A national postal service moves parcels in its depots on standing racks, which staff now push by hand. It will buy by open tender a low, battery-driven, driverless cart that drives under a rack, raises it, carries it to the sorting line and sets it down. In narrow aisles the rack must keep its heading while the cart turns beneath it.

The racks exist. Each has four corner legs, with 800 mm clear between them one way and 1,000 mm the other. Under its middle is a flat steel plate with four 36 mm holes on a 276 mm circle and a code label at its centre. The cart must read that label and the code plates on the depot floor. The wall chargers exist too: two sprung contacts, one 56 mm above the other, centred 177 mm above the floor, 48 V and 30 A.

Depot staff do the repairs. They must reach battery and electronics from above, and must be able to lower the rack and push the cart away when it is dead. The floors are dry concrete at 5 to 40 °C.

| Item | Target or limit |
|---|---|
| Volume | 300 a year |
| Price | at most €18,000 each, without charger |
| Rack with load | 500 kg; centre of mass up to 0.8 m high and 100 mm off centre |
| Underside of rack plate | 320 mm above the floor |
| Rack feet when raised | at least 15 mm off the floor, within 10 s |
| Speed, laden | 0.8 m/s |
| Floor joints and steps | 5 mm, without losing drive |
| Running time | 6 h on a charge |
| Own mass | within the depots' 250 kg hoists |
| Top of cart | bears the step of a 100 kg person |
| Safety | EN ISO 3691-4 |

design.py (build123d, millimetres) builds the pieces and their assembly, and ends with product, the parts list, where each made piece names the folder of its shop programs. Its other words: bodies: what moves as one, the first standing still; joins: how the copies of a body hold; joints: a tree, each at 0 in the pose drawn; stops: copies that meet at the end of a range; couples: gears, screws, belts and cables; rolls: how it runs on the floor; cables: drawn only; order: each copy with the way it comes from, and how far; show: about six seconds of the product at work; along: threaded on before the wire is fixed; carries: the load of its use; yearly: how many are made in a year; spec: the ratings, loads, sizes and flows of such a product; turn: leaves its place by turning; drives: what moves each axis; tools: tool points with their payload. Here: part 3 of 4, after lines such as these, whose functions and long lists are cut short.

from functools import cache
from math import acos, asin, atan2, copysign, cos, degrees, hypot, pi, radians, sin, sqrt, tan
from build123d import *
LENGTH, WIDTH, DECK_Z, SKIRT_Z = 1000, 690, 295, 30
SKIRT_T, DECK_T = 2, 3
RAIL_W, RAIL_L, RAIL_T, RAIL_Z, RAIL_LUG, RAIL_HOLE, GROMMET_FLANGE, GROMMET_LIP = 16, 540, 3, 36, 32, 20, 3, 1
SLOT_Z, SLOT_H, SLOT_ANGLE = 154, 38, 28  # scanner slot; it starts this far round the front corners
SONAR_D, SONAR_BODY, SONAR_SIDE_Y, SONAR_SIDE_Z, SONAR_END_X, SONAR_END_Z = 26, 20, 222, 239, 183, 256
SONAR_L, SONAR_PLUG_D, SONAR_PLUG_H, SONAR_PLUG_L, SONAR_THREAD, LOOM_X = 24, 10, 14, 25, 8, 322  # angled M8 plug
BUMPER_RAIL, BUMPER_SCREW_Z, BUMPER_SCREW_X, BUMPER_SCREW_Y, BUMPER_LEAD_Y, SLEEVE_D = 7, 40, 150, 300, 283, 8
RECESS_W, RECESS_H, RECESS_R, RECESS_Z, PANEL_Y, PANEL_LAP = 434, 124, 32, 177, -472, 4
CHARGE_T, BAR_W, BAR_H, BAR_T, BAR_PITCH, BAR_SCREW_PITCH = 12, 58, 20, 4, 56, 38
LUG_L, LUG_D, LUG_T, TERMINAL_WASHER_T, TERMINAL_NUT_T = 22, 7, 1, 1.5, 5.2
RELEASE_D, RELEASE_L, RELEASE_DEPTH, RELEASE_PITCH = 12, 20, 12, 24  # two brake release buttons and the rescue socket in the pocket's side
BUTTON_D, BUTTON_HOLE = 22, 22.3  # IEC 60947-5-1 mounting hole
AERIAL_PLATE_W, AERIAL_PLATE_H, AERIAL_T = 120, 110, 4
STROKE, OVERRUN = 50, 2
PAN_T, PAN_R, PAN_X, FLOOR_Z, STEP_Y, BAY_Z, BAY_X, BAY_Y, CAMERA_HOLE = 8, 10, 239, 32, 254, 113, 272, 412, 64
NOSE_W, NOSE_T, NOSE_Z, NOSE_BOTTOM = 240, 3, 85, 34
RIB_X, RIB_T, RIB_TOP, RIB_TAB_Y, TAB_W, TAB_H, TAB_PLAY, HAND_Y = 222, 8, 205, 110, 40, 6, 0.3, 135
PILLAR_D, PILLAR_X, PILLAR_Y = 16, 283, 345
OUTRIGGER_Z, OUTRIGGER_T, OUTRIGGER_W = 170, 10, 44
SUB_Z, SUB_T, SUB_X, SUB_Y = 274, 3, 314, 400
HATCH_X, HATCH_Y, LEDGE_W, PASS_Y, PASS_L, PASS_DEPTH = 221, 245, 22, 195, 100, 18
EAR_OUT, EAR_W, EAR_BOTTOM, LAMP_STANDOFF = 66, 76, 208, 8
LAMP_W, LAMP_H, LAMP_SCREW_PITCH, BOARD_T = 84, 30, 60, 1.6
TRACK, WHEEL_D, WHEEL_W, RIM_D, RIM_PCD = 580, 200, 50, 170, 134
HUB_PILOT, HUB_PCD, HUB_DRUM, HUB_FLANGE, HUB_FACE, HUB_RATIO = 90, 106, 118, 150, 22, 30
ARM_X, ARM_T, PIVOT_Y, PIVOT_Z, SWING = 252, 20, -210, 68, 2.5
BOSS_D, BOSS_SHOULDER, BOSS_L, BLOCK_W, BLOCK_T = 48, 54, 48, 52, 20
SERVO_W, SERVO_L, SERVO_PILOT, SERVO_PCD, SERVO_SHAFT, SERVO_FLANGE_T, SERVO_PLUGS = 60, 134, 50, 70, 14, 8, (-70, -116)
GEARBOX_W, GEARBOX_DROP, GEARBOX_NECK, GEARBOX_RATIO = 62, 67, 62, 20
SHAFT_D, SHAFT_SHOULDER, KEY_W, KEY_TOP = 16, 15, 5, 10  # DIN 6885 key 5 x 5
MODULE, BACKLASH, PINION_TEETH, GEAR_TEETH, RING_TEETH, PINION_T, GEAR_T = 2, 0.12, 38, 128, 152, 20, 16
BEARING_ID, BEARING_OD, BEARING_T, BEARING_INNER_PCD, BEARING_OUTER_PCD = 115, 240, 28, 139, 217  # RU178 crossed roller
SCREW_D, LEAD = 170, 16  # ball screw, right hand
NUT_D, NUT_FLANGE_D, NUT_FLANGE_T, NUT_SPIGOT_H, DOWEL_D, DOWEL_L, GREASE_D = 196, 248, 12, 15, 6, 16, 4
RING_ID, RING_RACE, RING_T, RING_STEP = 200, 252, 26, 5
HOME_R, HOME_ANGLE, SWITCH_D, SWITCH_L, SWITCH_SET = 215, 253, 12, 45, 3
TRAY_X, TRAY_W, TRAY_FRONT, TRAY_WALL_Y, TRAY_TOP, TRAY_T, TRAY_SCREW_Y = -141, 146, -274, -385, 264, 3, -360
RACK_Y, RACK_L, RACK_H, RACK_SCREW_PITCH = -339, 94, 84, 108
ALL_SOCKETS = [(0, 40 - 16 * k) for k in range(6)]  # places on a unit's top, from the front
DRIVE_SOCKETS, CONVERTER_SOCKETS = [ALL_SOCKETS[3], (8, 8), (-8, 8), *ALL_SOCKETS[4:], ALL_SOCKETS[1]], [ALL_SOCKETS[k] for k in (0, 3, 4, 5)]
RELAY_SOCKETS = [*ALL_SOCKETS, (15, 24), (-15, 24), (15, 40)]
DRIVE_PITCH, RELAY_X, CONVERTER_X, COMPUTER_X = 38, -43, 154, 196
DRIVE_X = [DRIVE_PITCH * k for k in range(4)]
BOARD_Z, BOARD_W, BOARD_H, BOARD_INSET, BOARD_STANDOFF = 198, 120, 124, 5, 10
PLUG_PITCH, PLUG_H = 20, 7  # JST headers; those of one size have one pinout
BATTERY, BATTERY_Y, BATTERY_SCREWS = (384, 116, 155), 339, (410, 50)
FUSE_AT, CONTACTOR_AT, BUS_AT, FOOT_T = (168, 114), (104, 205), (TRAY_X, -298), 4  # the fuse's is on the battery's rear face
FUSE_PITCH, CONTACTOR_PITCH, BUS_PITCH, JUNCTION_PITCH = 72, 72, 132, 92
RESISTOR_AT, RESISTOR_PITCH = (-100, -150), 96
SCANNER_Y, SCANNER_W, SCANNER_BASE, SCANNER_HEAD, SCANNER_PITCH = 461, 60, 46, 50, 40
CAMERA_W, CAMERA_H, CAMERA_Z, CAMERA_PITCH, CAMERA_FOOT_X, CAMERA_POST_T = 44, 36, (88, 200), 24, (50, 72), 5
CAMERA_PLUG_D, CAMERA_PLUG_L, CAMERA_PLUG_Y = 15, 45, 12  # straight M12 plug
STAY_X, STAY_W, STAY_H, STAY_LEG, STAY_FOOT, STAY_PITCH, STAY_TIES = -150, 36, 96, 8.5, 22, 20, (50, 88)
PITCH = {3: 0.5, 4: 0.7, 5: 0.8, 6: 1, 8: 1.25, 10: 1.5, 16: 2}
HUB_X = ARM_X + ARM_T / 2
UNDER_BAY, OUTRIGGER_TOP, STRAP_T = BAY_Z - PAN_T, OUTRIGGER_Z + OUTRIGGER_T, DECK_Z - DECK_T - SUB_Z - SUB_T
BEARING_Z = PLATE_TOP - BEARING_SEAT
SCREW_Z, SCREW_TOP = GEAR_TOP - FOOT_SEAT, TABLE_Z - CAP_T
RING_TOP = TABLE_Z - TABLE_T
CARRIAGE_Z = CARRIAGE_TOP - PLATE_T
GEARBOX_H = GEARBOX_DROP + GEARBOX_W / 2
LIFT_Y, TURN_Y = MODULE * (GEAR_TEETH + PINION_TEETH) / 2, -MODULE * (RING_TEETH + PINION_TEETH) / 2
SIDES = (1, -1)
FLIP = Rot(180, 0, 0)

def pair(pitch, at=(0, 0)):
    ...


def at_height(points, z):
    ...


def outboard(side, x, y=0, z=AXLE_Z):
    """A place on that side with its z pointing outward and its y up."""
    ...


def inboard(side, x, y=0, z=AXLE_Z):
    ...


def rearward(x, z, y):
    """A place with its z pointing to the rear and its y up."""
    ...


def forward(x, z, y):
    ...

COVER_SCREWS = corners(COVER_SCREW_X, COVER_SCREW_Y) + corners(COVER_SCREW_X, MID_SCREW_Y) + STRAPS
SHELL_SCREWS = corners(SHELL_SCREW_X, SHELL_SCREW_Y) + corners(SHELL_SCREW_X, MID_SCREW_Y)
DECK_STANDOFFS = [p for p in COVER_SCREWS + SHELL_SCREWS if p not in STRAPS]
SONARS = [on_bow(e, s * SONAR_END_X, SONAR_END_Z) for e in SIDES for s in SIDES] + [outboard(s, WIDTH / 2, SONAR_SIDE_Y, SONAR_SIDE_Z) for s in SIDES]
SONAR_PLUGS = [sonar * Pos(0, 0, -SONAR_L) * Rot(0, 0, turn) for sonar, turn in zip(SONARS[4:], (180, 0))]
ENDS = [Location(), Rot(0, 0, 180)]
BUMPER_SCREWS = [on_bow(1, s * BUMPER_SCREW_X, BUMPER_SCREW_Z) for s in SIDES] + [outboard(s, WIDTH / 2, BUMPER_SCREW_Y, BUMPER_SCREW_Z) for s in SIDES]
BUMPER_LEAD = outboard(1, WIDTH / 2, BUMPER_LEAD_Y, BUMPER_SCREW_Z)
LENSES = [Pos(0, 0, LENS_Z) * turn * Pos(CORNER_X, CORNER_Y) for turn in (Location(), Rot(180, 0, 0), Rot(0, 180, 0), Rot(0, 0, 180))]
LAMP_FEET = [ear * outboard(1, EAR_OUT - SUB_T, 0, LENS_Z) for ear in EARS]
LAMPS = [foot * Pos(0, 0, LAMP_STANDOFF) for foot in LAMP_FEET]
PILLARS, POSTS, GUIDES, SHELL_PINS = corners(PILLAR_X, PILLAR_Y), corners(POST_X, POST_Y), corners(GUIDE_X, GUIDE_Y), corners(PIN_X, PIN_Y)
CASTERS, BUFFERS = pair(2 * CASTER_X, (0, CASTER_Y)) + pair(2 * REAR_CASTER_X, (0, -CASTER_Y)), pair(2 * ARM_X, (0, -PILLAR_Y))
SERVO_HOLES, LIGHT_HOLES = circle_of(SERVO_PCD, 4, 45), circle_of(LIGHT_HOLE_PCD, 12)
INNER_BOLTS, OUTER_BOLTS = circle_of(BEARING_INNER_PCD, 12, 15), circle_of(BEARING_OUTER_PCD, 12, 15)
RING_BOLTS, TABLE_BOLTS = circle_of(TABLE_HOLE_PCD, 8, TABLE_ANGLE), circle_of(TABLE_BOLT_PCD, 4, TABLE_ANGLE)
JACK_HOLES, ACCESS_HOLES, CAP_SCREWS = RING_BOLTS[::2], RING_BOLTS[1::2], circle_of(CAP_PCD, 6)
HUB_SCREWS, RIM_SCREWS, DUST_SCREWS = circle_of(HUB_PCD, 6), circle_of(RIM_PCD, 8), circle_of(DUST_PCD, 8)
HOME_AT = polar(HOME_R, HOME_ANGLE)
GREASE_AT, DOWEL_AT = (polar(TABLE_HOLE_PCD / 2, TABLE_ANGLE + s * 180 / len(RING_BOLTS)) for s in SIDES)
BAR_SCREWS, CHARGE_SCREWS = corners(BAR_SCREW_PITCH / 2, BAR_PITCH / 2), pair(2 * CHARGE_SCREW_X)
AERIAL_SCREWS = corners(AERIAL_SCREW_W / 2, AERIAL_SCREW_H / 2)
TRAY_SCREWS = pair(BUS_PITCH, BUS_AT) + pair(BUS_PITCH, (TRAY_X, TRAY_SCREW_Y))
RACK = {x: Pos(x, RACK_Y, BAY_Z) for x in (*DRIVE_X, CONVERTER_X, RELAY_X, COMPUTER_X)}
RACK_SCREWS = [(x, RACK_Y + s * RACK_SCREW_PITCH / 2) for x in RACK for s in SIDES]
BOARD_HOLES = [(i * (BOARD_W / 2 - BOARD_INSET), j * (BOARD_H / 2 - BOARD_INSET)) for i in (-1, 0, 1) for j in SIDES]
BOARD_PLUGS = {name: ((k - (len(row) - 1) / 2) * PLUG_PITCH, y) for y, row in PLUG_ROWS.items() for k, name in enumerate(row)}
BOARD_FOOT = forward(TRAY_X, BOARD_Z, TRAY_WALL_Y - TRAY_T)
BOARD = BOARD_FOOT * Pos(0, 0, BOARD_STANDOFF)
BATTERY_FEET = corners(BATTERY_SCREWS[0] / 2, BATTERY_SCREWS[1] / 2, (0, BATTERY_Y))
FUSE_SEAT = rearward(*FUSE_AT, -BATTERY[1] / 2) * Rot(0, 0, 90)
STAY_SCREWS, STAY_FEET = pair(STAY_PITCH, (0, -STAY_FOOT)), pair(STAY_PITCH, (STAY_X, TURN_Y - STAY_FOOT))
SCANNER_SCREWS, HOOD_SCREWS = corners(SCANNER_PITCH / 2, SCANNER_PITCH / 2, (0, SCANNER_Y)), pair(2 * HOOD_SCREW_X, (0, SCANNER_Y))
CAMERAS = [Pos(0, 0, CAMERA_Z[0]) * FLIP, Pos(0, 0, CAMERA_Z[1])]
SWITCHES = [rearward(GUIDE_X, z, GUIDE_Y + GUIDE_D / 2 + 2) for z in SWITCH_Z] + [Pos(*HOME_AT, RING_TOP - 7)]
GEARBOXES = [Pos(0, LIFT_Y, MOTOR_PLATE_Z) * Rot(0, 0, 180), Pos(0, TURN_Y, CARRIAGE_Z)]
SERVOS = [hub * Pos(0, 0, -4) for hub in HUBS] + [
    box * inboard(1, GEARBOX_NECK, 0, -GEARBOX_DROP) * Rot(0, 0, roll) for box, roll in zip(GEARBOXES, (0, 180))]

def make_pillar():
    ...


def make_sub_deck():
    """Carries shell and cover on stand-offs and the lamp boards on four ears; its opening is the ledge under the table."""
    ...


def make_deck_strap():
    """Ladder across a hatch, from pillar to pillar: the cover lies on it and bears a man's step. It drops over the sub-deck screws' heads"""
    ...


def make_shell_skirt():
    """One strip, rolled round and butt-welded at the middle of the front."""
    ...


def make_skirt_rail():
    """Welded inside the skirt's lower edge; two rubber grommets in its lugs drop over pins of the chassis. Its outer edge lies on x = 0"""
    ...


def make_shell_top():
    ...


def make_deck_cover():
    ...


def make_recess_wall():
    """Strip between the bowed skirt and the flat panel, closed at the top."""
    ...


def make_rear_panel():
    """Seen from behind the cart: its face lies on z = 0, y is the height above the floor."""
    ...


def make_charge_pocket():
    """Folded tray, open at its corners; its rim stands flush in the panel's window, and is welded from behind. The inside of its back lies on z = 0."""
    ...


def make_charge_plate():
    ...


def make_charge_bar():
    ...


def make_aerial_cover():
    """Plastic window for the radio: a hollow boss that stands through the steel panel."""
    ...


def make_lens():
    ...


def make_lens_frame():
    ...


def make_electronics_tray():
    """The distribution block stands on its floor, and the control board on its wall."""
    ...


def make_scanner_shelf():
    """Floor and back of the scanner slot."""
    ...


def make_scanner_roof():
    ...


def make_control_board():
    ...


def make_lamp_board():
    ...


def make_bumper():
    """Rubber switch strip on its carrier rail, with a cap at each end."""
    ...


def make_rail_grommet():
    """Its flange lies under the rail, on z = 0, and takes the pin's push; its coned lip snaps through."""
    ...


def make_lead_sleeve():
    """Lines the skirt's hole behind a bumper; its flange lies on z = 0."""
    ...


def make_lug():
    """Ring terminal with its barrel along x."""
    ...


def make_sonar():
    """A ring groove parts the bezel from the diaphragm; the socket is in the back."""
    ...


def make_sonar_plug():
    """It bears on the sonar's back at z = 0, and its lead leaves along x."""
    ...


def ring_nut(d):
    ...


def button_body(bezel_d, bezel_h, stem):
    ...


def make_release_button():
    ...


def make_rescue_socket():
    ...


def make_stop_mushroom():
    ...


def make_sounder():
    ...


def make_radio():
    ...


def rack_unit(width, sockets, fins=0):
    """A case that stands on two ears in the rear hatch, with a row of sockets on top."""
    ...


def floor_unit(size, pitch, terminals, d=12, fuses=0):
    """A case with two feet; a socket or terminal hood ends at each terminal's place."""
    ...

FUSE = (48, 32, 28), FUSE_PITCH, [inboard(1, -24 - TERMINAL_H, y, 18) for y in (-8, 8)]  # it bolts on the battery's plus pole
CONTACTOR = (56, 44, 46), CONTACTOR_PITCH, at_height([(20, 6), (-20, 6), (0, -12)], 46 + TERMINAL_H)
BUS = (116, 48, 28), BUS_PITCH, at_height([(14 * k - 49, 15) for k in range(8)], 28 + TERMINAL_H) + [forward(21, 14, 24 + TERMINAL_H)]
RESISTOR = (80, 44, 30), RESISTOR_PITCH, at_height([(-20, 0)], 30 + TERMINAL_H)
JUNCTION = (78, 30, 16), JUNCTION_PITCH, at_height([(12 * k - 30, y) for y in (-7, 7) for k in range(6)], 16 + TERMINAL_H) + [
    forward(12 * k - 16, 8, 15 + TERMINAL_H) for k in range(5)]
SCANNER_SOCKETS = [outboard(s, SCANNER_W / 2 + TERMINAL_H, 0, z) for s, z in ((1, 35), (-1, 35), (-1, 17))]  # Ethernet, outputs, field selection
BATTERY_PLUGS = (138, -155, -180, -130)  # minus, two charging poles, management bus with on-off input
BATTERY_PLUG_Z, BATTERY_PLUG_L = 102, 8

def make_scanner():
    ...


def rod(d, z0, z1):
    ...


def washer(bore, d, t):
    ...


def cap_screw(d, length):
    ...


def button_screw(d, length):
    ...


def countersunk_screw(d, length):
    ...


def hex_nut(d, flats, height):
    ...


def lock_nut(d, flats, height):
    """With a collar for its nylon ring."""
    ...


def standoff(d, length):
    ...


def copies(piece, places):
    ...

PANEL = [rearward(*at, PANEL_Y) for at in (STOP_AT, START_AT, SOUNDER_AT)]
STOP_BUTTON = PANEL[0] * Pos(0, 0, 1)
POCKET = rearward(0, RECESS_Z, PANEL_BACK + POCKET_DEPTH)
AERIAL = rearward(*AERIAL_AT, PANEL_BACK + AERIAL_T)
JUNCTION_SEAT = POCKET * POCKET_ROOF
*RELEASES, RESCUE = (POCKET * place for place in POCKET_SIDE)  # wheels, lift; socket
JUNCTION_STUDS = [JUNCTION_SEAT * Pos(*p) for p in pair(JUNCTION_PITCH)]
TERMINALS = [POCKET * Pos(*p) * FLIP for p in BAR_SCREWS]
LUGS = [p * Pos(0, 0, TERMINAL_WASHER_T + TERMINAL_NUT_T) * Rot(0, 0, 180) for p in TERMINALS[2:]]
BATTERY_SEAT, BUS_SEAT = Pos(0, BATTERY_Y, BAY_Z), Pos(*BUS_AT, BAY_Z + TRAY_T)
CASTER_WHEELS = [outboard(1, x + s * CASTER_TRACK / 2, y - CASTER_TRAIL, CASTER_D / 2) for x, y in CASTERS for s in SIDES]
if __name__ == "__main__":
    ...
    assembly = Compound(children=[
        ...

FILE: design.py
        *copies(cap_screw(6, 10), at_height(BATTERY_FEET, BAY_Z + FOOT_T)),  # Battery screw
        Location() * make_electronics_tray(),  # Electronics tray-1
        *copies(cap_screw(5, 16), at_height(TRAY_SCREWS[:2], BAY_Z + TRAY_T + FOOT_T) + at_height(TRAY_SCREWS[2:], BAY_Z + TRAY_T)),  # Tray screw
        *copies(rack_unit(32, DRIVE_SOCKETS, 8), [RACK[x] for x in DRIVE_X]),  # Servo drive
        RACK[CONVERTER_X] * rack_unit(38, CONVERTER_SOCKETS, 8),  # Converter-1
        RACK[RELAY_X] * rack_unit(45, RELAY_SOCKETS),  # Safety relay-1
        RACK[COMPUTER_X] * rack_unit(38, ALL_SOCKETS, 8),  # Computer-1
        *copies(button_screw(4, 12), at_height(RACK_SCREWS, BAY_Z + FOOT_T)),  # Rack screw
        *copies(standoff(3, BOARD_STANDOFF), [BOARD_FOOT * Pos(*p) for p in BOARD_HOLES]),  # Board standoff
        BOARD * make_control_board(),  # Control board-1
        *copies(button_screw(3, 6), [BOARD * Pos(*p, BOARD_T) for p in BOARD_HOLES]),  # Board screw
        Pos(0, SCANNER_Y, NOSE_Z) * make_scanner(),  # Scanner-1
        Location() * make_scanner_shelf(),  # Scanner shelf-1
        Location() * make_scanner_roof(),  # Scanner roof-1
        *copies(standoff(4, SLOT_Z - SLOT_H // 2 - BAY_Z), [p * FLIP for p in at_height(HOOD_SCREWS, SLOT_Z - SLOT_H / 2)]),  # Hood standoff
        *copies(cap_screw(4, 10), [p * FLIP for p in at_height(SCANNER_SCREWS, NOSE_Z - NOSE_T)]),  # Scanner screw
        *copies(cap_screw(4, 16), [p * FLIP for p in at_height(HOOD_SCREWS, UNDER_BAY)]),  # Hood screw

        *copies(make_pillar(), at_height(PILLARS, OUTRIGGER_TOP)),  # Pillar
        *copies(cap_screw(6, 20), [p * FLIP for p in at_height(PILLARS, OUTRIGGER_Z)]),  # Pillar screw
        Location() * make_sub_deck(),  # Sub-deck-1
        *copies(cap_screw(6, 16), at_height(PILLARS, SUB_Z + SUB_T)),  # Sub-deck screw
        *copies(standoff(4, DECK_Z - DECK_T - SUB_Z), at_height(DECK_STANDOFFS, SUB_Z)),  # Deck standoff
        *copies(make_deck_strap(), [end * Pos(0, PILLAR_Y, SUB_Z + SUB_T) for end in ENDS]),  # Deck strap
        *copies(standoff(3, LAMP_STANDOFF), [foot * Pos(*p) for foot in LAMP_FEET for p in pair(LAMP_SCREW_PITCH)]),  # Lamp standoff
        *copies(make_lamp_board(), LAMPS),  # Lamp board
        *copies(button_screw(3, 6), [lamp * Pos(*p, BOARD_T) for lamp in LAMPS for p in pair(LAMP_SCREW_PITCH)]),  # Lamp screw

        Location() * make_shell_skirt(),  # Shell skirt-1
        *copies(make_skirt_rail(), [end * Pos(WIDTH / 2 - SKIRT_T, 0, RAIL_Z) for end in ENDS]),  # Skirt rail
        *copies(make_rail_grommet(), at_height(SHELL_PINS, RAIL_Z)),  # Rail grommet
        Location() * make_shell_top(),  # Shell top-1
        Location() * make_recess_wall(),  # Recess wall-1
        rearward(0, 0, PANEL_Y) * make_rear_panel(),  # Rear panel-1
        POCKET * make_charge_pocket(),  # Charge pocket-1
        *copies(make_lens_frame(), LENSES),  # Lens frame
        *copies(make_lens(), LENSES),  # Lens
        POCKET * make_charge_plate(),  # Charge plate-1
        *copies(button_screw(4, 10), [POCKET * Pos(*p, -SKIRT_T) * FLIP for p in CHARGE_SCREWS]),  # Charge plate screw
        *copies(make_charge_bar(), [POCKET * Pos(0, s * BAR_PITCH / 2, CHARGE_T) for s in SIDES]),  # Charge bar
        *copies(button_screw(6, 30), [POCKET * Pos(*p, CHARGE_T + BAR_T) for p in BAR_SCREWS]),  # Terminal screw
        *copies(washer(6.4, 14, TERMINAL_WASHER_T), TERMINALS),  # Terminal washer
        *copies(hex_nut(6, 10, TERMINAL_NUT_T), [p * Pos(0, 0, TERMINAL_WASHER_T) for p in TERMINALS] + [p * Pos(0, 0, LUG_T) for p in LUGS]),  # Terminal nut
        *copies(make_lug(), LUGS),  # Charge lug
        *copies(make_release_button(), RELEASES),  # Release button
        RESCUE * make_rescue_socket(),  # Rescue socket-1
        *copies(rod(5, 0, 15), [p * Pos(0, 0, -SKIRT_T) for p in JUNCTION_STUDS]),  # Junction stud
        JUNCTION_SEAT * floor_unit(*JUNCTION, d=10),  # Junction box-1
        *copies(lock_nut(5, 8, 4.7), [p * Pos(0, 0, FOOT_T) for p in JUNCTION_STUDS]),  # Junction nut
        AERIAL * make_aerial_cover(),  # Aerial cover-1
        AERIAL * make_radio(),  # Radio-1
        *copies(button_screw(4, 16), [AERIAL * Pos(*p, AERIAL_T + SKIRT_T) for p in AERIAL_SCREWS]),  # Radio screw
        PANEL[0] * washer(BUTTON_HOLE, 60, 1),  # Stop collar-1
        STOP_BUTTON * button_body(29, 11, 16),  # Stop button-1
        STOP_BUTTON * make_stop_mushroom(),  # Stop mushroom-1
        PANEL[1] * button_body(29, 14, 22),  # Start button-1
        PANEL[1] * rod(22, 8, 15),  # Start cap-1
        PANEL[2] * make_sounder(),  # Sounder-1
        *copies(ring_nut(BUTTON_D), [p * Pos(0, 0, -SKIRT_T) for p in PANEL]),  # Panel nut
        *copies(make_sonar(), SONARS),  # Sonar
        *copies(ring_nut(SONAR_BODY), [p * Pos(0, 0, -SKIRT_T - 0.03) for p in SONARS]),  # Sonar nut
        *copies(make_sonar_plug(), SONAR_PLUGS),  # Sonar plug
        *copies(make_bumper(), ENDS),  # Bumper
        *copies(make_lead_sleeve(), [end * BUMPER_LEAD * Pos(0, 0, -SKIRT_T) * FLIP for end in ENDS]),  # Lead sleeve
        *copies(button_screw(4, 8), [b * p * Pos(0, 0, -SKIRT_T) * FLIP for b in ENDS for p in BUMPER_SCREWS]),  # Bumper screw
        Pos(0, 0, DECK_Z) * make_deck_cover(),  # Deck cover-1
        *copies(countersunk_screw(4, 12), at_height(COVER_SCREWS + SHELL_SCREWS, DECK_Z)),  # Deck screw
    ])


# Harness. A kind of cable is its diameter and its sheath.
# Each lead ends in a keyed plug or a ring lug, and is tied to what it runs along; ties and most plugs are not drawn
PLUS, MINUS, CHARGE_PLUS, CHARGE_MINUS, TAP = (8, "red rubber"), (8, "black rubber"), (6, "red rubber"), (6, "black rubber"), (3, "red rubber")
FEED, MOTOR, ENCODER, CONTROL, TRUNK = (7, "black rubber"), (10, "orange rubber"), (5, "green rubber"), (5, "blue rubber"), (6, "grey rubber")
CAN, CHAIN, ETHERNET, SAFETY, SIGNAL = (4, "purple rubber"), (5, "purple rubber"), (5, "grey rubber"), (4, "yellow rubber"), (4, "grey rubber")
BEND = 3.2  # radius, in diameters
WHEEL_SPAN_Y = -35, -160


def lead(kind, start, end, way, body="frame"):
    """Each word of the way is a bend: the cable runs along that axis to the number, or into line with its end; a wider radius follows a slash."""
    (d, sheath), line, radii = kind, [start.position], []
    for word in way.split():
        point, axis, (to, _, radius) = list(line[-1]), "xyz".index(word[0]), word[1:].partition("/")
        point[axis] = float(to or list(end.position)[axis])
        line.append(Vector(point))
        radii.append(float(radius or BEND * d))
    line.append(end.position)
    ways = [(b - a).normalized() for a, b in zip(line, line[1:])]
    points = [(line[0], ways[0])]
    for corner, r, before, after in zip(line[1:], radii, ways, ways[1:]):
        points += [(corner - before * r, before), (corner + after * r, after)]
    points.append((line[-1], ways[-1]))
    return {"d": d, "finish": sheath, "through": [[body, list(p), list(heading)] for p, heading in points]}


def wheel_lead(kind, start, end, z, way_out):
    """It leaves the servo upward and rearward, and crosses in a free S to the side rib, where it is tied near the arm's pivot.
    The S gives the 9 mm that the arm's swing asks."""
    x, (last_y, tie_y) = start.position.X, WHEEL_SPAN_Y
    cable = lead(kind, start, Pos(x, last_y, z), "z", "right arm" if x > 0 else "left arm")
    cable["through"] += lead(kind, rearward(copysign(RIB_X - MOTOR[0] / 2 - 2, x), z, tie_y), end, way_out)["through"]
    return cable


def carriage_lead(kind, start, end, tie, way_in, way_out):
    """Tied at (y, z) to the stay under the carriage, and half the stroke higher to the stay on the floor. The level span between
    them is 150 long, and only bends 25 up or down."""
    y, z = tie
    cable = lead(kind, start, Pos(0, y, z), way_in, "carriage")
    cable["through"] += lead(kind, inboard(1, STAY_X, y, z + STROKE / 2), end, way_out)["through"]
    return cable


def side_sonar_lead(plug, end, way_out):
    """It leaves the angled plug rearward, and swings out to the loom's line while it is still under the sub-deck's notch."""
    start = plug * outboard(1, SONAR_PLUG_L, 0, -SONAR_PLUG_H)
    cable = lead(SIGNAL, rearward(copysign(LOOM_X, start.position.X), SONAR_SIDE_Z, PASS_Y - PASS_L / 2), end, way_out)
    cable["through"].insert(0, ["frame", list(start.position), [0, -1, 0]])
    return cable


def sockets(x, places):
    return [RACK[x] * place for place in at_height(places, RACK_H)]


def terminals(seat, unit):
    return [seat * place for place in unit[2]]


def behind(place, depth):
    return place * Pos(0, 0, -depth) * FLIP


ENCODER_IN, POWER_IN, MOTOR_OUT, CHAIN_A, CHAIN_B, ENCODER_OUT = range(6)  # a drive's sockets
TURN_DRIVE, LEFT_DRIVE, LIFT_DRIVE, RIGHT_DRIVE = (sockets(x, DRIVE_SOCKETS) for x in DRIVE_X)
RIGHT_SERVO, LEFT_SERVO, LIFT_SERVO, TURN_SERVO = ([servo * forward(0, z, SERVO_W / 2 + 10) for z in SERVO_PLUGS] for servo in SERVOS)
CONVERTER, RELAY, COMPUTER = sockets(CONVERTER_X, CONVERTER_SOCKETS), sockets(RELAY_X, RELAY_SOCKETS), sockets(COMPUTER_X, ALL_SOCKETS)
FUSE_POLES, CONTACTOR_POLES = terminals(BATTERY_SEAT * FUSE_SEAT, FUSE), terminals(Pos(*CONTACTOR_AT, FLOOR_Z), CONTACTOR)
BUS_POLES, SHELL_SOCKETS = terminals(BUS_SEAT, BUS), terminals(JUNCTION_SEAT, JUNCTION)
BATTERY_POLES = [BATTERY_SEAT * rearward(x, BATTERY_PLUG_Z, -BATTERY[1] / 2 - BATTERY_PLUG_L) for x in BATTERY_PLUGS]
CHARGE_POLES = [lug * outboard(1, LUG_L, 0, LUG_D / 2) for lug in LUGS]
PLUG = {name: BOARD * Pos(*at, BOARD_T + PLUG_H) for name, at in BOARD_PLUGS.items()}
LAMP_PLUGS = [lamp * rearward(0, BOARD_T + 3, 1 - LAMP_H / 2) for lamp in LAMPS]
CAMERA_PLUGS = [behind(camera * Pos(0, CAMERA_PLUG_Y), CAMERA_H / 2 + CAMERA_PLUG_L) for camera in CAMERAS]
SCANNER_PLUGS = [Pos(0, SCANNER_Y, NOSE_Z) * socket for socket in SCANNER_SOCKETS]

CABLES = [
    # 48 V: battery, fuse, contactor, distribution block, drives; the main pair lies on the floor and passes the right-hand grommets
    lead(PLUS, FUSE_POLES[0], CONTACTOR_POLES[1], "z140 y x"),
    lead(PLUS, CONTACTOR_POLES[0], BUS_POLES[2], "z125 x186 z46 y-231 x z215 y"),
    lead(MINUS, BATTERY_POLES[0], BUS_POLES[3], "y232 z54 x195 y-231 x z215 y"),
    lead(TAP, FUSE_POLES[1], BUS_POLES[0], "z120 x-210 z205 y x"),
    lead(FEED, BUS_POLES[4], TURN_DRIVE[POWER_IN], "z212 x z258 y"),
    lead(FEED, BUS_POLES[5], LEFT_DRIVE[POWER_IN], "z204 x z250 y"),
    lead(FEED, BUS_POLES[6], LIFT_DRIVE[POWER_IN], "z196 x z242 y"),
    lead(FEED, BUS_POLES[7], RIGHT_DRIVE[POWER_IN], "z188 x z235 y"),
    lead(CONTROL, BUS_POLES[1], CONVERTER[0], "z265 y-235 x-105 y-267 x y"),
    lead(FEED, terminals(Pos(*RESISTOR_AT, FLOOR_Z), RESISTOR)[0], BUS_POLES[8], "z178 y-226 z"),
    # Motors with their brakes, and encoders
    wheel_lead(MOTOR, RIGHT_SERVO[0], RIGHT_DRIVE[MOTOR_OUT], 187, "y-266 x z252 y"),
    wheel_lead(ENCODER, RIGHT_SERVO[1], RIGHT_DRIVE[ENCODER_IN], 174, "y-275 x z229 y"),
    wheel_lead(MOTOR, LEFT_SERVO[0], LEFT_DRIVE[MOTOR_OUT], 187, "y-266 x z252 y"),
    wheel_lead(ENCODER, LEFT_SERVO[1], LEFT_DRIVE[ENCODER_IN], 174, "y-275 x z229 y"),
    lead(MOTOR, LIFT_SERVO[0], LIFT_DRIVE[MOTOR_OUT], "z162 x-215 y-266 x z245 y"),
    lead(ENCODER, LIFT_SERVO[1], LIFT_DRIVE[ENCODER_IN], "z158 y134 z x-215 y-275 z165 x z229 y"),
    carriage_lead(MOTOR, TURN_SERVO[0], TURN_DRIVE[MOTOR_OUT], (TURN_Y, 82), "z", "x-201 z199 y-266 x z264 y"),
    carriage_lead(ENCODER, TURN_SERVO[1], TURN_DRIVE[ENCODER_IN], (TURN_Y, 72), "z", "x-180 y-245 x-70 z129 y z229 x"),
    # 24 V
    lead(CONTROL, CONVERTER[3], PLUG["supply"], "z240 y-340 z200 x z"),
    lead(CONTROL, CONVERTER[2], COMPUTER[4], "z229 x"),
    lead(CONTROL, CONVERTER[1], RELAY[3], "z229 x100 z y-390 x z229 y"),
    # CAN; from the safety relay on, the drives' chain also carries 24 V for logic and brakes, the two enable channels, the stop request and the two release lines
    lead(CAN, PLUG["drives"], RELAY[4], "y-330 x-75 y z230 x"),
    lead(CHAIN, RELAY[5], TURN_DRIVE[CHAIN_B], "z230 x"),
    lead(CHAIN, TURN_DRIVE[CHAIN_A], LEFT_DRIVE[CHAIN_A], "z230 x"),
    lead(CHAIN, LEFT_DRIVE[CHAIN_B], LIFT_DRIVE[CHAIN_B], "z230 x"),
    lead(CHAIN, LIFT_DRIVE[CHAIN_A], RIGHT_DRIVE[CHAIN_A], "z230 x"),
    lead(CAN, PLUG["computer"], COMPUTER[3], "y z205 y-373 x z235 y"),
    lead(CAN, PLUG["battery"], BATTERY_POLES[3], "y-330 x-215 y220 z x"),
    # Stop circuit: the scanner's two protective outputs with its supply; its field selection and warning output; the contactor's coil with its
    # mirror contact; both wheels' encoder signals, looped through their drives
    lead(SAFETY, SCANNER_PLUGS[1], RELAY[0], "x-65 y420 z146 x-220 y-270 x-70 y z230 x"),
    lead(SAFETY, SCANNER_PLUGS[2], RELAY[8], "x-58 y415 z146 x-215 y-256 x z222 y"),
    lead(SAFETY, CONTACTOR_POLES[2], RELAY[7], "z115 x210 z205 y-289 x z243 y"),
    lead(ENCODER, LEFT_DRIVE[ENCODER_OUT], RELAY[6], "z213 x"),
    lead(ENCODER, RIGHT_DRIVE[ENCODER_OUT], RELAY[1], "z220 x"),
    # Navigation
    lead(ETHERNET, CAMERA_PLUGS[0], COMPUTER[0], "z172 x-34 z100 y-55 x z132 y-255 z229 y"),
    lead(ETHERNET, CAMERA_PLUGS[1], COMPUTER[1], "z115 x-40 y-50 x212 z y x245 z229 x"),
    lead(ETHERNET, SCANNER_PLUGS[0], COMPUTER[2], "x135 y415 x225 z210 y x164 z245 x"),
    # Switches and lamps
    lead(SIGNAL, behind(SWITCHES[0], SWITCH_L), PLUG["low"], "y185 x185 y-55 x-215 z140 y-343 z x"),
    lead(SIGNAL, behind(SWITCHES[1], SWITCH_L), PLUG["high"], "y188 x205 z200 y-290 x-50 y-335 x z"),
    carriage_lead(SIGNAL, behind(SWITCHES[2], SWITCH_L), PLUG["home"], (HOME_AT[1], 76), "z120 x45 z", "x-170 z130 x-210 y-325 x z"),
    lead(SIGNAL, LAMP_PLUGS[0], PLUG["lamp 1"], "z181 x215 y-45 z120 y-285 z x-75 y-335 x"),
    lead(SIGNAL, LAMP_PLUGS[1], PLUG["lamp 2"], "z184 y-390 x-50 z210 y-340 x z"),
    lead(SIGNAL, LAMP_PLUGS[2], PLUG["lamp 3"], "z184 x-220 y375 z210 y-340 x z"),
    lead(SIGNAL, LAMP_PLUGS[3], PLUG["lamp 4"], "z185 y-382 x-210 y-345 z142 x z"),
    # The shell's own loom is tied to the shell, and ends in its junction box
    lead(SIGNAL, behind(SONARS[0], SONAR_L), SHELL_SOCKETS[9], f"y407 z288 x{LOOM_X} y-407 x y"),
    lead(SIGNAL, behind(SONARS[1], SONAR_L), SHELL_SOCKETS[8], f"y407 z288 x-{LOOM_X} y-407 x y"),
    lead(SIGNAL, behind(SONARS[2], SONAR_L), SHELL_SOCKETS[1], "y-432 z288 y x"),
    lead(SIGNAL, behind(SONARS[3], SONAR_L), SHELL_SOCKETS[0], "y-432 z288 y x"),
    side_sonar_lead(SONAR_PLUGS[0], SHELL_SOCKETS[11], "y120 z280 y-407 x y"),
    side_sonar_lead(SONAR_PLUGS[1], SHELL_SOCKETS[7], "y120 z284 y-407 x y"),
    lead(SIGNAL, behind(PANEL[2], 22), SHELL_SOCKETS[2], "y-425 z205 y z283 x"),
    lead(SAFETY, behind(STOP_BUTTON, 44), SHELL_SOCKETS[16], "y-406 z x"),
    lead(SAFETY, behind(PANEL[1], 44), SHELL_SOCKETS[15], "y-407 x60 z205 x z"),

    lead(SAFETY, behind(RELEASES[0], RELEASE_L), SHELL_SOCKETS[3], "x120 z278 x"),
    lead(SAFETY, behind(RELEASES[1], RELEASE_L), SHELL_SOCKETS[4], "x114 z273 x"),
    lead(SAFETY, RESCUE * outboard(-1, RELEASE_D / 2, 0, 3 - RELEASE_L), SHELL_SOCKETS[5], "z268 x"),
    lead(SAFETY, behind(BUMPER_LEAD, 0), SHELL_SOCKETS[10], f"x{LOOM_X} z284 y-407 x y"),
    lead(SAFETY, behind(ENDS[1] * BUMPER_LEAD, 0), SHELL_SOCKETS[6], f"x-{LOOM_X} z280 y-407 x y"),
    # To lift the shell off, these six are unplugged in the hatches. The third takes the release lines to the far end of the drives' chain
    lead(TRUNK, SHELL_SOCKETS[12], PLUG["shell"], "y-395 z199 y-340 z x"),
    lead(TRUNK, SHELL_SOCKETS[13], RELAY[2], "y-395 x y"),
    lead(SAFETY, SHELL_SOCKETS[14], RIGHT_DRIVE[CHAIN_B], "y x"),
    lead(ETHERNET, behind(AERIAL, 24), COMPUTER[5], "y-415 z229 x y"),
    lead(CHARGE_PLUS, CHARGE_POLES[0], BATTERY_POLES[1], "x-90 z106 y-481 x-338/103 y228 z x"),
    lead(CHARGE_MINUS, CHARGE_POLES[1], BATTERY_POLES[2], "x-80 z99 y-481 x-338/103 y235 z x"),
]


def named(piece, last, first=1):
    return [f"{piece}-{k}" for k in range(first, last + 1)]


def nth(piece, k, each=1):
    """The k-th set of a piece's copies."""
    return named(piece, k * each, (k - 1) * each + 1)


def made(name, material, finish, **more):
    return {name: {"folder": name.lower().replace(" ", "_").replace("-", "_"), "material": material, "finish": finish, **more}}


def bought(name, what, finish, grams, material="steel", threads=()):
    return {name: {"bought": what, "finish": finish, "grams": grams, "material": material, "threads": list(threads)}}


def threads(d, places, depth, pitch=None, male=False):
    """Threads that run from each place along its -z."""
    return [{"male": male, "d": d, "pitch": pitch or PITCH[d], "from": list(p.position), "to": list((p * Pos(0, 0, -depth)).position)} for p in places]


def hinge(name, on, moves, place, **more):
    return {"name": name, "type": "hinge", "on": on, "moves": moves, "at": list(place.position), "axis": list(Plane(place).z_dir), **more}


def put(names, way=(0, 0, 1), travel=300, **more):
    return {"put": [names] if isinstance(names, str) else names, "from": list(way), "travel": travel, **more}


def group(name, steps, way=(0, 0, 1), travel=300):
    return [{"group": name, "steps": steps}, put("@" + name, way, travel)]


def facing(place, way=1):
    return [round(way * v, 4) for v in Plane(place).z_dir]


S235, DC01, C45, CRMO, FREE = "mild steel S235", "steel DC01", "steel C45", "alloy steel 42CrMo4", "free-cutting steel 11SMnPb30"
SHEET_AL, BRONZE = "aluminium 5052-H32", "phosphor bronze"
WHITE, CHASSIS, ZINC, BLACK = "#e9eaec paint", "dark grey paint", "zinc steel", "#17181a plastic"
SERVO = "servo motor 48 V 400 W 3000 rpm 1.27 N m with spring brake and sin-cos safety encoder"
HUB = "planetary hub gearbox 30:1 with sealed wheel bearings"
GEARBOX = "right-angle planetary gearbox 20:1, 60 frame"
BEARING = "sealed crossed roller bearing RU178 115 x 240 x 28"
SLEWING = "sealed four-point slewing ring bearing with outer gear, module 2, 152 teeth"  # sized to order by a bearing maker
CASTER = "twin-wheel swivel castor 75, crowned polyurethane, 300 kg"
BALL_SCREW = "hollow ball screw 170 x 16, hardened and ground, with flanged nut, stop dogs, wipers and grease port"  # sized to order by a ball screw maker
STOP = "emergency stop push button switch 22 mm, two break contacts"
START = "start and reset push button switch 22 mm 24 V, two make contacts"
DRIVE = ("servo motor driver 48 V 15 A, 30 A peak, CANopen, with soft start, ramp stop input, safe torque off, encoder loop-through, "
         "4.7 ohm dynamic brake on break contacts, and 24 V brake output with a direct release input")
RELAY_UNIT = ("configurable two-channel safety relay 24 V with two encoder inputs for safe speed, direction and ramp monitoring, "
              "inputs for a scanner and safety edges, field selection and delayed outputs, CANopen status")
DOWN, REAR, FRONT = (0, 0, -1), (0, -1, 0), (0, 1, 0)
WHEELS, MOTORS = ("right", "left"), ("right wheel", "left wheel", "lift", "turn")
SERVO_TORQUE, SERVO_PEAK, EFFICIENCY = 1.27, 2.5, 0.88  # peak as the drives limit it
TURN_RATIO, LIFT_RATIO = GEARBOX_RATIO * RING_TEETH / PINION_TEETH, GEARBOX_RATIO * GEAR_TEETH / PINION_TEETH
SCREW_LEVER = LEAD / (2 * pi) / 0.9 / 1000  # N m a newton, at 90 % efficiency
LIFT_LIMIT = 0.4  # the lift's drive is set to this share of the servo's torque; by its encoder it runs the last 5 of each way at 2 mm/s
SERVO_SEAT = [Pos(*p) * FLIP for p in SERVO_HOLES]

STANDARD = {
    "Caster screw": "ISO4762 M8x12", "Pivot bolt": "ISO4762 M16x90", "Hub screw": "ISO4762 M6x30",
    "Rim screw": "ISO4762 M6x35", "Nut dowel": "ISO2338 6x16",
    "Servo screw": "ISO4762 M5x16", "Post screw": "ISO4762 M10x35", "Bearing screw": "ISO4762 M8x30", "Foot screw": "ISO4762 M8x50",
    "Cap screw": "ISO10642 M4x16", "Spacer screw": "ISO4762 M8x40", "Gearbox screw": "ISO10642 M5x20", "Pinion screw": "ISO7380 M6x12",
    "Rod screw": "ISO4762 M8x25", "Ring screw": "ISO4762 M8x40", "Home stud": "STUD M5x6", "Camera screw": "ISO7380 M4x12",
    "Bracket screw": "ISO4762 M5x10", "Unit screw": "ISO4762 M5x12", "Battery screw": "ISO4762 M6x10", "Tray screw": "ISO4762 M5x16",
    "Rack screw": "ISO7380 M4x12", "Board standoff": "STANDOFF M3x10", "Board screw": "ISO7380 M3x6", "Hood standoff": "STANDOFF M4x22",
    "Scanner screw": "ISO4762 M4x10", "Hood screw": "ISO4762 M4x16", "Pillar screw": "ISO4762 M6x20", "Sub-deck screw": "ISO4762 M6x16",
    "Deck standoff": "STANDOFF M4x18", "Lamp standoff": "STANDOFF M3x8", "Lamp screw": "ISO7380 M3x6", "Charge plate screw": "ISO7380 M4x10",
    "Terminal nut": "ISO4032 M6", "Bumper screw": "ISO7380 M4x8", "Dust screw": "ISO7380 M4x5", "Fuse screw": "ISO4762 M5x12",
    "Junction stud": "STUD M5x15", "Junction nut": "ISO7040 M5"}

PIECES = {
    **made("Chassis pan", S235, CHASSIS), **made("Side rib", S235, CHASSIS), **made("Cross rib", S235, CHASSIS),
    **made("Lift post", S235, CHASSIS), **made("Pivot block", S235, CHASSIS), **made("Outrigger", S235, CHASSIS), **made("Nose", S235, CHASSIS),
    **made("Pillar", FREE, ZINC), **made("Shell pin", FREE, ZINC), **made("Sub-deck", SHEET_AL, WHITE),
    **made("Shell skirt", DC01, WHITE), **made("Shell top", DC01, WHITE), **made("Recess wall", DC01, WHITE), **made("Rear panel", DC01, WHITE),
    **made("Skirt rail", DC01, WHITE), **made("Deck strap", "aluminium 6061-T6", "aluminium"),
    **made("Charge pocket", DC01, WHITE), **made("Lens frame", DC01, WHITE), **made("Lens", "acrylic", "#f6f3fb plastic"),
    **made("Deck cover", SHEET_AL, WHITE), **made("Charge plate", "phenolic laminate", "#1d9a48 plastic"), **made("Charge bar", "copper", "tin"),
    **made("Aerial cover", "acetal (POM)", "#e9eaec plastic"),
    **made("Swing arm", S235, ZINC), **made("Pivot sleeve", CRMO, "blackened steel"), **made("Arm bush", BRONZE, "bronze"),
    **made("Caster foot", S235, ZINC), **made("Arm boss", S235, ZINC), **made("Rim", "aluminium 6061-T6", "aluminium"),
    **made("Tyre", "rubber", "black rubber"),
    **made("Lift plate", S235, ZINC), **made("Motor plate", S235, ZINC), **made("Spacer", FREE, ZINC), **made("Guide bush", BRONZE, "bronze"),
    **made("Guide rod", C45, "steel"), **made("Screw gear", CRMO, "steel"),
    **made("Screw cap", C45, "blackened steel"), **made("Carriage", S235, "blackened steel"),
    **made("Pinion", "case-hardening steel 16MnCr5", "steel"), **made("Dust skirt", SHEET_AL, "black paint"),
    **made("Table", S235, "blackened steel"), **made("Table bolt", CRMO, "blackened steel"),
    **made("Camera post", S235, ZINC), **made("Switch bracket", DC01, ZINC), **made("Cable stay", DC01, ZINC), **made("Electronics tray", SHEET_AL, "aluminium"),
    **made("Scanner shelf", DC01, "grey paint"), **made("Scanner roof", DC01, "grey paint"),
    **made("Control board", "FR4", "green plastic"), **made("Lamp board", "FR4", "white plastic"),
    **{name: {"bought": size} for name, size in STANDARD.items()},
    "Deck screw": {"bought": "ISO10642 M4x12", "finish": ZINC}, "Radio screw": {"bought": "ISO7380 M4x16", "finish": ZINC},
    "Table plug": {"bought": "ISO4026 M8x8", "finish": "blackened steel"},
    "Terminal screw": {"bought": "ISO7380 M6x30", "finish": "copper", "material": "brass"},
    **bought("Pivot washer", "large washer ISO 7093 M16", ZINC, 41), **bought("Pinion washer", "large washer ISO 7094 M6", ZINC, 5),
    **bought("Terminal washer", "conical spring washer DIN 6796 M6", ZINC, 1.4), **bought("Charge lug", "ring terminal M6 for 6 mm2", "tin", 3, "copper"),
    **bought("Servo", SERVO, "#26282b paint", 1350, "aluminium"), **bought("Servo rotor", SERVO, "steel", 350),
    **bought("Hub gearbox", HUB, "blackened steel", 1900, threads=threads(6, [Pos(*p) * FLIP for p in HUB_SCREWS], 11) + threads(5, [Pos(0, 0, -4) * p for p in SERVO_SEAT], 11)),
    **bought("Hub output", HUB, "blackened steel", 1700, threads=threads(6, at_height(RIM_SCREWS, HUB_FACE), 10)), **bought("Hub input", HUB, "steel", 100),
    **bought("Gearbox", GEARBOX, "aluminium", 1450, "aluminium", threads(5, at_height(SERVO_HOLES, 0) + [inboard(1, GEARBOX_NECK, 0, -GEARBOX_DROP) * p for p in SERVO_SEAT], 11)
             + threads(5, [p * FLIP for p in at_height(STAY_SCREWS, -GEARBOX_H)], 9)),
    **bought("Gearbox output", GEARBOX, "steel", 400, threads=threads(6, [Pos(0, 0, SHAFT_SHOULDER + PINION_T - 0.5)], 16)), **bought("Gearbox input", GEARBOX, "steel", 100),
    **bought("Bearing outer", BEARING, "steel", 4400), **bought("Bearing inner", BEARING, "steel", 2400),
    **bought("Hollow screw", BALL_SCREW, "steel", 6900, threads=threads(8, [Pos(*p) * FLIP for p in INNER_BOLTS], 16) + threads(4, at_height(CAP_SCREWS, SCREW_TOP - SCREW_Z), 10)),
    **bought("Lift nut", BALL_SCREW, "blackened steel", 4900, threads=threads(8, at_height(RING_BOLTS, 0), NUT_FLANGE_T)),
    **bought("Grease nipple", "flush grease nipple DIN 3405 M6", ZINC, 2, threads=threads(6, [Location()], 6, male=True)),
    **bought("Slewing inner", SLEWING, "blackened steel", 3450, threads=threads(6, [Pos(*GREASE_AT, RING_T)], 8)),
    **bought("Slewing outer", SLEWING, "blackened steel", 4600, threads=threads(10, at_height(TABLE_BOLTS, RING_STEP + RING_T), RING_T)),
    **bought("Caster plate", CASTER, ZINC, 330), **bought("Caster fork", CASTER, ZINC, 560), **bought("Caster wheel", CASTER, "#c8551e plastic", 170, "polyurethane"),
    **bought("Battery", "lithium battery pack 48 V 30 Ah in a steel case, with protection board, thermistor, on-off input and switched charging port", "#27477d paint", 13000,
             threads=threads(5, [FUSE_SEAT * Pos(*p) for p in pair(FUSE_PITCH)], 10)),
    **bought("Main fuse", "fuse 60 A 58 V in a battery-pole holder, with fused 5 A control tap", BLACK, 110, "PA6"),
    **bought("Contactor", "DC contactor 100 A, 24 V coil, with mirror contact", "grey plastic", 380, "PA6"),
    **bought("Distribution block", "terminal block 125 A with five 25 A fuses: switched plus, control plus and minus", "#c9c4b4 plastic", 260, "PA6"),
    **bought("Servo drive", DRIVE, "#2b2d31 paint", 380, "aluminium"),
    **bought("Brake resistor", "shunt regulator 56 V with a 3.3 ohm 100 W braking resistor and thermal cut-out", "aluminium", 300, "aluminium"),
    **bought("Converter", "DC-DC converter 48 V to 24 V 120 W", "aluminium", 450, "aluminium"),
    **bought("Safety relay", RELAY_UNIT, "yellow plastic", 300, "PA6"),
    **bought("Computer", "fanless navigation computer 24 V 15 W", "grey paint", 550, "aluminium"),
    **bought("Radio", "Wi-Fi client module 24 V 3 W with aerial", "grey plastic", 240, "ABS", threads(4, at_height(AERIAL_SCREWS, 0), 12)),
    **bought("Scanner", "safety laser scanner 24 V 4 W, four field sets on two pairs of inputs, two OSSD outputs, warning output and Ethernet", BLACK, 450, "PC",
             threads(4, [Pos(x, y - SCANNER_Y) * FLIP for x, y in SCANNER_SCREWS], 10)),
    **bought("Camera", "code-reading camera 24 V 3 W with ring light", "#1f4f9a paint", 150, "aluminium",
             threads(4, [outboard(1, CAMERA_W / 2, s * CAMERA_PITCH / 2, 0) for s in SIDES], 8)),
    **bought("Proximity switch", "inductive proximity sensor M12 24 V, PNP, range 4 mm", "nickel", 25, "brass", threads(SWITCH_D, [Location()], SWITCH_L, 1, True)),
    **bought("Switch nut", "thin nut M12x1", "nickel", 4, "brass", threads(SWITCH_D, [FLIP], 4, 1)),
    **bought("Sonar", "ultrasonic distance sensor M20 24 V", BLACK, 20, "ABS",
             threads(SONAR_BODY, [Location()], 20, 1, True) + threads(SONAR_THREAD, [Pos(0, 0, -SONAR_L) * FLIP], 7, 1)),
    **bought("Sonar plug", "angled M8 sensor plug", BLACK, 6, "PA6", threads(SONAR_THREAD, [FLIP], 6, 1, True)),
    **bought("Sonar nut", "ring nut M20x1", BLACK, 2, "PA6", threads(SONAR_BODY, [Location()], 5, 1)),
    **bought("Panel nut", "ring nut M22x1", BLACK, 2, "PA6", threads(BUTTON_D, [Location()], 5, 1)),
    **bought("Stop button", STOP, "chrome", 45, "PA6", threads(BUTTON_D, [Location()], 16, 1, True)), **bought("Stop mushroom", STOP, "#b3121b plastic", 10, "PC"),
    **bought("Stop collar", "yellow legend plate 60 for a 22 mm button", "#f2c21a plastic", 3, "PC"),
    **bought("Start button", START, "chrome", 40, "PA6", threads(BUTTON_D, [Location()], 16, 1, True)), **bought("Start cap", START, "#0b7a58 plastic", 2, "PC"),
    **bought("Release button", "flush momentary push button switch 12 mm 24 V 2 A, one make and one break contact", "nickel", 10, "brass",
             threads(RELEASE_D, [Location()], 14, 1, True)),
    **bought("Rescue socket", "DC panel socket 5.5 x 2.5 with break contact, 24 V 5 A, 12 mm", "nickel", 8, "brass", threads(RELEASE_D, [Location()], 14, 1, True)),
    **bought("Junction box", "sensor junction box with fourteen M8 sockets and three trunk sockets", BLACK, 90, "PA6"),
    **bought("Sounder", "panel voice sounder 24 V 3 W", BLACK, 150, "ABS", threads(BUTTON_D, [Location()], 18, 1, True)),
    **bought("Grommet", "oblong rubber grommet 70 x 28 for 6 mm plate", "black rubber", 5, "rubber"),
    **bought("Rail grommet", "rubber mounting grommet, bore 10, for a 20 mm hole in 3 mm plate", "black rubber", 3, "rubber"),
    **bought("Arm buffer", "rubber buffer 30 x 10 with M8 stud", "black rubber", 22, "rubber", threads(8, [Location()], OUTRIGGER_T, male=True)),
    **bought("Lead sleeve", "rubber cable grommet for an 8 mm hole", "black rubber", 0.3, "rubber"),
    **bought("Bumper", "safety edge switch strip 20 x 16 on a 7 mm aluminium rail, with end caps, bent to shape", "black rubber", 650, "aluminium",
             threads(4, [p * FLIP for p in BUMPER_SCREWS], BUMPER_RAIL)),
}
PIECES["Outrigger"]["threads"] = threads(8, [Pos(0, 0, OUTRIGGER_T)], OUTRIGGER_T)
PIECES["Pivot block"]["threads"] = threads(16, [FLIP], BLOCK_T)
PIECES["Table bolt"]["threads"] = threads(10, [Pos(0, 0, -8)], 18, male=True)

# Screws without a lock nut go in with medium thread-locking compound; gears, rods and bushes are greased.
# The ball nut is greased from above, through an open hole of the table. Eye bolts in place of the table bolts lift the whole cart.
BODIES = {"frame": ["Chassis pan-1"]}
JOINTS, COUPLES, JOINS, ORDER = [], [], [], []

# Chassis: MIG fillet welds, tabs in slots
ORDER += [put("Chassis pan-1"), put(named("Side rib", 2)), put(named("Cross rib", 2)), put(named("Lift post", 4)), put(named("Pivot block", 2)),
          put(named("Outrigger", 4)), put("Nose-1", FRONT), put("Nose-2", REAR)]
JOINS += [[part, "Chassis pan-1", "weld"] for piece, count in (("Side rib", 2), ("Cross rib", 2), ("Lift post", 4), ("Pivot block", 2), ("Nose", 2)) for part in named(piece, count)]
JOINS += [[cross, side, "weld"] for cross in named("Cross rib", 2) for side in named("Side rib", 2)]
JOINS += [[f"Lift post-{k}", f"Cross rib-{1 if y > 0 else 2}", "weld"] for k, (_, y) in enumerate(POSTS, 1)]
JOINS += [[part, f"Side rib-{k}", "weld"] for k in (1, 2) for part in (f"Pivot block-{k}", *nth("Outrigger", k, 2))]
ORDER += [put(named("Grommet", 3), REAR, 15), put(named("Grommet", 6, 4), FRONT, 15), put(named("Shell pin", 4), travel=30)]
JOINS += [[pin, "Chassis pan-1", "press"] for pin in named("Shell pin", 4)]

# What is screwed from below goes on while the chassis is bare
ORDER += [put(named("Pillar", 4)), put(named("Pillar screw", 4), DOWN, 30), put(named("Arm buffer", 2), DOWN, 20),
          put("Scanner-1"), put(named("Scanner screw", 4), DOWN, 30)]
ORDER += group("hood", [put("Scanner shelf-1"), put(named("Hood standoff", 2), travel=24), put("Scanner roof-1", travel=30)])
ORDER += [put(named("Hood screw", 2), DOWN, 30)]
JOINS += [["Scanner roof-1", "Scanner shelf-1", "weld"]]

# Wheel drives and casters
for k, (side, name) in enumerate(zip(SIDES, WHEELS), 1):
    out, inward, arm, hub = (side, 0, 0), (-side, 0, 0), f"Swing arm-{k}", [f"Hub gearbox-{k}", f"Hub output-{k}", f"Hub input-{k}"]
    bushes, boss, foot = nth("Arm bush", k, 2), f"Arm boss-{k}", f"Caster foot-{k}"
    BODIES[f"{name} arm"] = [arm, foot, boss, *bushes, hub[0], *nth("Hub screw", k, 6), f"Servo-{k}", *nth("Servo screw", k, 4),
                             f"Caster plate-{k + 2}", *nth("Caster screw", k + 2, 4)]
    BODIES[f"{name} wheel"] = [hub[1], f"Rim-{k}", f"Tyre-{k}", *nth("Rim screw", k, 8)]
    BODIES[f"{name} wheel rotor"] = [f"Servo rotor-{k}", hub[2]]
    JOINTS += [hinge(f"{name} suspension", "frame", f"{name} arm", outboard(1, side * HUB_X, PIVOT_Y, PIVOT_Z), range=[-SWING, SWING], holds_by="load"),
               hinge(f"{name} wheel", f"{name} arm", f"{name} wheel", outboard(1, side * TRACK / 2)),
               hinge(f"{name} wheel rotor", f"{name} arm", f"{name} wheel rotor", outboard(1, side * ARM_X))]
    COUPLES += [{"follows": f"{name} wheel rotor", "drive": f"{name} wheel", "ratio": -HUB_RATIO, "between": [hub[2], hub[1]], "unit": True}]
    JOINS += [[foot, arm, "weld"], [boss, arm, "weld"]]  # MAG fillets; the boss's has a leg of 6
    JOINS += [*[[bush, boss, "press"] for bush in bushes], [f"Tyre-{k}", f"Rim-{k}", "overmould"]]
    ORDER += [put(f"Pivot sleeve-{k}", out, 60), {"group": f"{name} tyre", "steps": [put(f"Rim-{k}"), put(f"Tyre-{k}", out, 60)]}]
    ORDER += group(f"{name} drive", [
        put(arm), put(foot, DOWN, 30), put(boss, out, 30), put(bushes[0], out, 25), put(bushes[1], inward, 25),
        put(hub, out, 40), put(nth("Hub screw", k, 6), inward, 40), put([f"Servo-{k}", f"Servo rotor-{k}"], inward, 60),
        put(nth("Servo screw", k, 4), inward, 130), put(f"@{name} tyre", out, 70), put(nth("Rim screw", k, 8), out, 45)], out, 220)
    ORDER += [put(f"Pivot washer-{k}", out, 30), put(f"Pivot bolt-{k}", out, 100)]

for k, ((x, y), on) in enumerate(zip(CASTERS, ("frame", "frame", "right arm", "left arm")), 1):
    BODIES[f"fork {k}"] = [f"Caster fork-{k}"]
    JOINTS += [hinge(f"swivel {k}", on, f"fork {k}", Pos(x, y, UNDER_BAY - 12), holds_by="load")]
    for n in (2 * k - 1, 2 * k):
        BODIES[f"caster wheel {n}"] = [f"Caster wheel-{n}"]
        JOINTS += [hinge(f"caster {n}", f"fork {k}", f"caster wheel {n}", CASTER_WHEELS[n - 1])]
    ORDER += [put([f"Caster plate-{k}", f"Caster fork-{k}", *nth("Caster wheel", k, 2)], DOWN, 110)]
ORDER += [put(named("Caster screw", 16), DOWN, 30)]

# Units on the floor of the chassis
ORDER += [put(["Contactor-1", "Brake resistor-1", "Cable stay-1"]), put(named("Unit screw", 4))]
ORDER += group("cameras", [put("Camera post-1"), put(named("Camera", 2), (-1, 0, 0), 40), put(named("Camera screw", 4), (1, 0, 0), 20)])
ORDER += group("switches", [put("Switch bracket-1"), put(named("Proximity switch", 2), FRONT, 40), put(["Switch nut-1", "Switch nut-3"], REAR, 30),
                            put(["Switch nut-2", "Switch nut-4"], FRONT, 40)])
ORDER += [put(named("Unit screw", 6, 5) + named("Bracket screw", 4))]


def gearmotor(k):
    """Steps that bolt a gearbox under its plate and fit its servo."""
    return [put([f"Gearbox-{k}", f"Gearbox output-{k}", f"Gearbox input-{k}"], DOWN, 80), put(nth("Gearbox screw", k, 4), travel=30),
            put([f"Servo-{k + 2}", f"Servo rotor-{k + 2}"], facing(SERVOS[k + 1], -1), 50), put(nth("Servo screw", k + 2, 4), facing(SERVOS[k + 1], -1), 130)]


def pinion(k):
    return [put(f"Pinion-{k}", travel=30), put(f"Pinion washer-{k}", travel=20), put(f"Pinion screw-{k}", travel=20)]


# Lift and table
ORDER += group("lift base", [
    put("Lift plate-1"), put(named("Guide bush", 4), travel=40), put(["Bearing outer-1", "Bearing inner-1"], travel=30), put(named("Bearing screw", 12), travel=40),
    put(named("Spacer", 4), travel=30), put("Motor plate-1", travel=60), put(named("Spacer screw", 4), travel=50), *gearmotor(1),
    put("Screw gear-1", travel=30), *pinion(1), put(["Hollow screw-1", "Lift nut-1"], travel=80), put(named("Foot screw", 12), DOWN, 60)])
ORDER += [put(named("Post screw", 4)), put("Screw cap-1", travel=30), put(named("Cap screw", 6), travel=30)]
ORDER += group("carriage", [
    put("Carriage-1"), put("Nut dowel-1", DOWN, 20), put(named("Guide rod", 4), DOWN, 20), put(named("Rod screw", 4), travel=40), *gearmotor(2),
    put("Cable stay-2", DOWN, 20), put(named("Bracket screw", 6, 5), DOWN, 110),
    put("Proximity switch-3", DOWN, 50), put("Switch nut-5", travel=30), put("Switch nut-6", DOWN, 20)])
ORDER += [put(["Slewing inner-1", "Slewing outer-1"], travel=60), put(named("Ring screw", 8), travel=60), put("Grease nipple-1", travel=20), *pinion(2)]
JOINS += [[bush, "Lift plate-1", "press"] for bush in named("Guide bush", 4)] + [["Nut dowel-1", "Carriage-1", "press"]]
BODIES |= {
    "screw": ["Hollow screw-1", "Screw gear-1", "Bearing inner-1", "Screw cap-1", *named("Foot screw", 12), *named("Cap screw", 6)],
    "carriage": ["Carriage-1", "Lift nut-1", "Slewing inner-1", "Gearbox-2", "Servo-4", "Proximity switch-3", *named("Switch nut", 6, 5), *named("Guide rod", 4),
                 *named("Rod screw", 4), *named("Ring screw", 8), *nth("Gearbox screw", 2, 4), *nth("Servo screw", 4, 4),
                 "Nut dowel-1", "Grease nipple-1", "Cable stay-2", *named("Bracket screw", 6, 5)],
    "table": ["Table-1", "Slewing outer-1", "Dust skirt-1", "Home stud-1", *named("Dust screw", 8), *named("Table bolt", 4), *named("Table plug", 4)]}
JOINTS += [{"name": "lift", "type": "slide", "on": "frame", "moves": "carriage", "at": [0, 0, CARRIAGE_Z], "axis": [0, 0, 1], "range": [-OVERRUN, STROKE + OVERRUN]},
           hinge("turn", "carriage", "table", Pos(0, 0, RING_TOP - RING_T / 2)), hinge("screw", "frame", "screw", Pos(0, 0, BEARING_Z + BEARING_T / 2))]
COUPLES += [{"follows": "screw", "drive": "lift", "ratio": -360 / LEAD, "between": ["Hollow screw-1", "Lift nut-1"], "unit": True}]
for k, (name, on, joint, gear, teeth) in enumerate((("lift", "frame", "screw", "Screw gear-1", GEAR_TEETH), ("turn", "carriage", "turn", "Slewing outer-1", RING_TEETH)), 1):
    BODIES |= {f"{name} pinion": [f"Pinion-{k}", f"Gearbox output-{k}", f"Pinion washer-{k}", f"Pinion screw-{k}"], f"{name} rotor": [f"Servo rotor-{k + 2}", f"Gearbox input-{k}"]}
    JOINTS += [hinge(f"{name} pinion", on, f"{name} pinion", GEARBOXES[k - 1]), hinge(f"{name} rotor", on, f"{name} rotor", SERVOS[k + 1])]
    COUPLES += [{"follows": f"{name} pinion", "drive": joint, "ratio": -teeth / PINION_TEETH, "between": [f"Pinion-{k}", gear]},
                {"follows": f"{name} rotor", "drive": f"{name} pinion", "ratio": GEARBOX_RATIO, "between": [f"Gearbox input-{k}", f"Gearbox output-{k}"], "unit": True}]

# Sub-deck
ORDER += group("sub-deck", [put("Sub-deck-1"), put(named("Deck standoff", 16), DOWN, 30)] + [
    step for k, lamp in enumerate(LAMPS, 1) for step in (
        put(nth("Lamp standoff", k, 2), facing(lamp, -1), 15), put(f"Lamp board-{k}", facing(lamp), 15), put(nth("Lamp screw", k, 2), facing(lamp), 15))], travel=100)
ORDER += [put(named("Sub-deck screw", 4))]
for piece, count, sheet in (("Board standoff", 6, "Electronics tray-1"), ("Hood standoff", 2, "Scanner shelf-1"), ("Deck standoff", 16, "Sub-deck-1"),
                            ("Junction stud", 2, "Charge pocket-1"), ("Lamp standoff", 8, "Sub-deck-1"), ("Home stud", 1, "Dust skirt-1")):
    JOINS += [[copy, sheet, "press"] for copy in named(piece, count)]

# Shell: TIG welds, ground flush outside; the lens frames are spot welded, the lenses bonded with polyurethane.
# One jig drills the top's eight screw holes and the rails' four holes after welding, so they match the chassis however the skirt has drawn
OUTWARD = [list((lens * Pos(1, 1)).position - lens.position) for lens in LENSES]
ORDER += [{"group": "charge contact", "steps": [
    put("Charge plate-1"), put(named("Charge bar", 2), REAR, 20), put(named("Terminal screw", 4), REAR, 40), put(named("Terminal washer", 4), FRONT, 20),
    put(named("Terminal nut", 4), FRONT, 20), put(named("Charge lug", 2), FRONT, 20), put(named("Terminal nut", 6, 5), FRONT, 20)]},
    {"group": "pocket", "steps": [put("Charge pocket-1"), put(named("Junction stud", 2), DOWN, 20)]}]
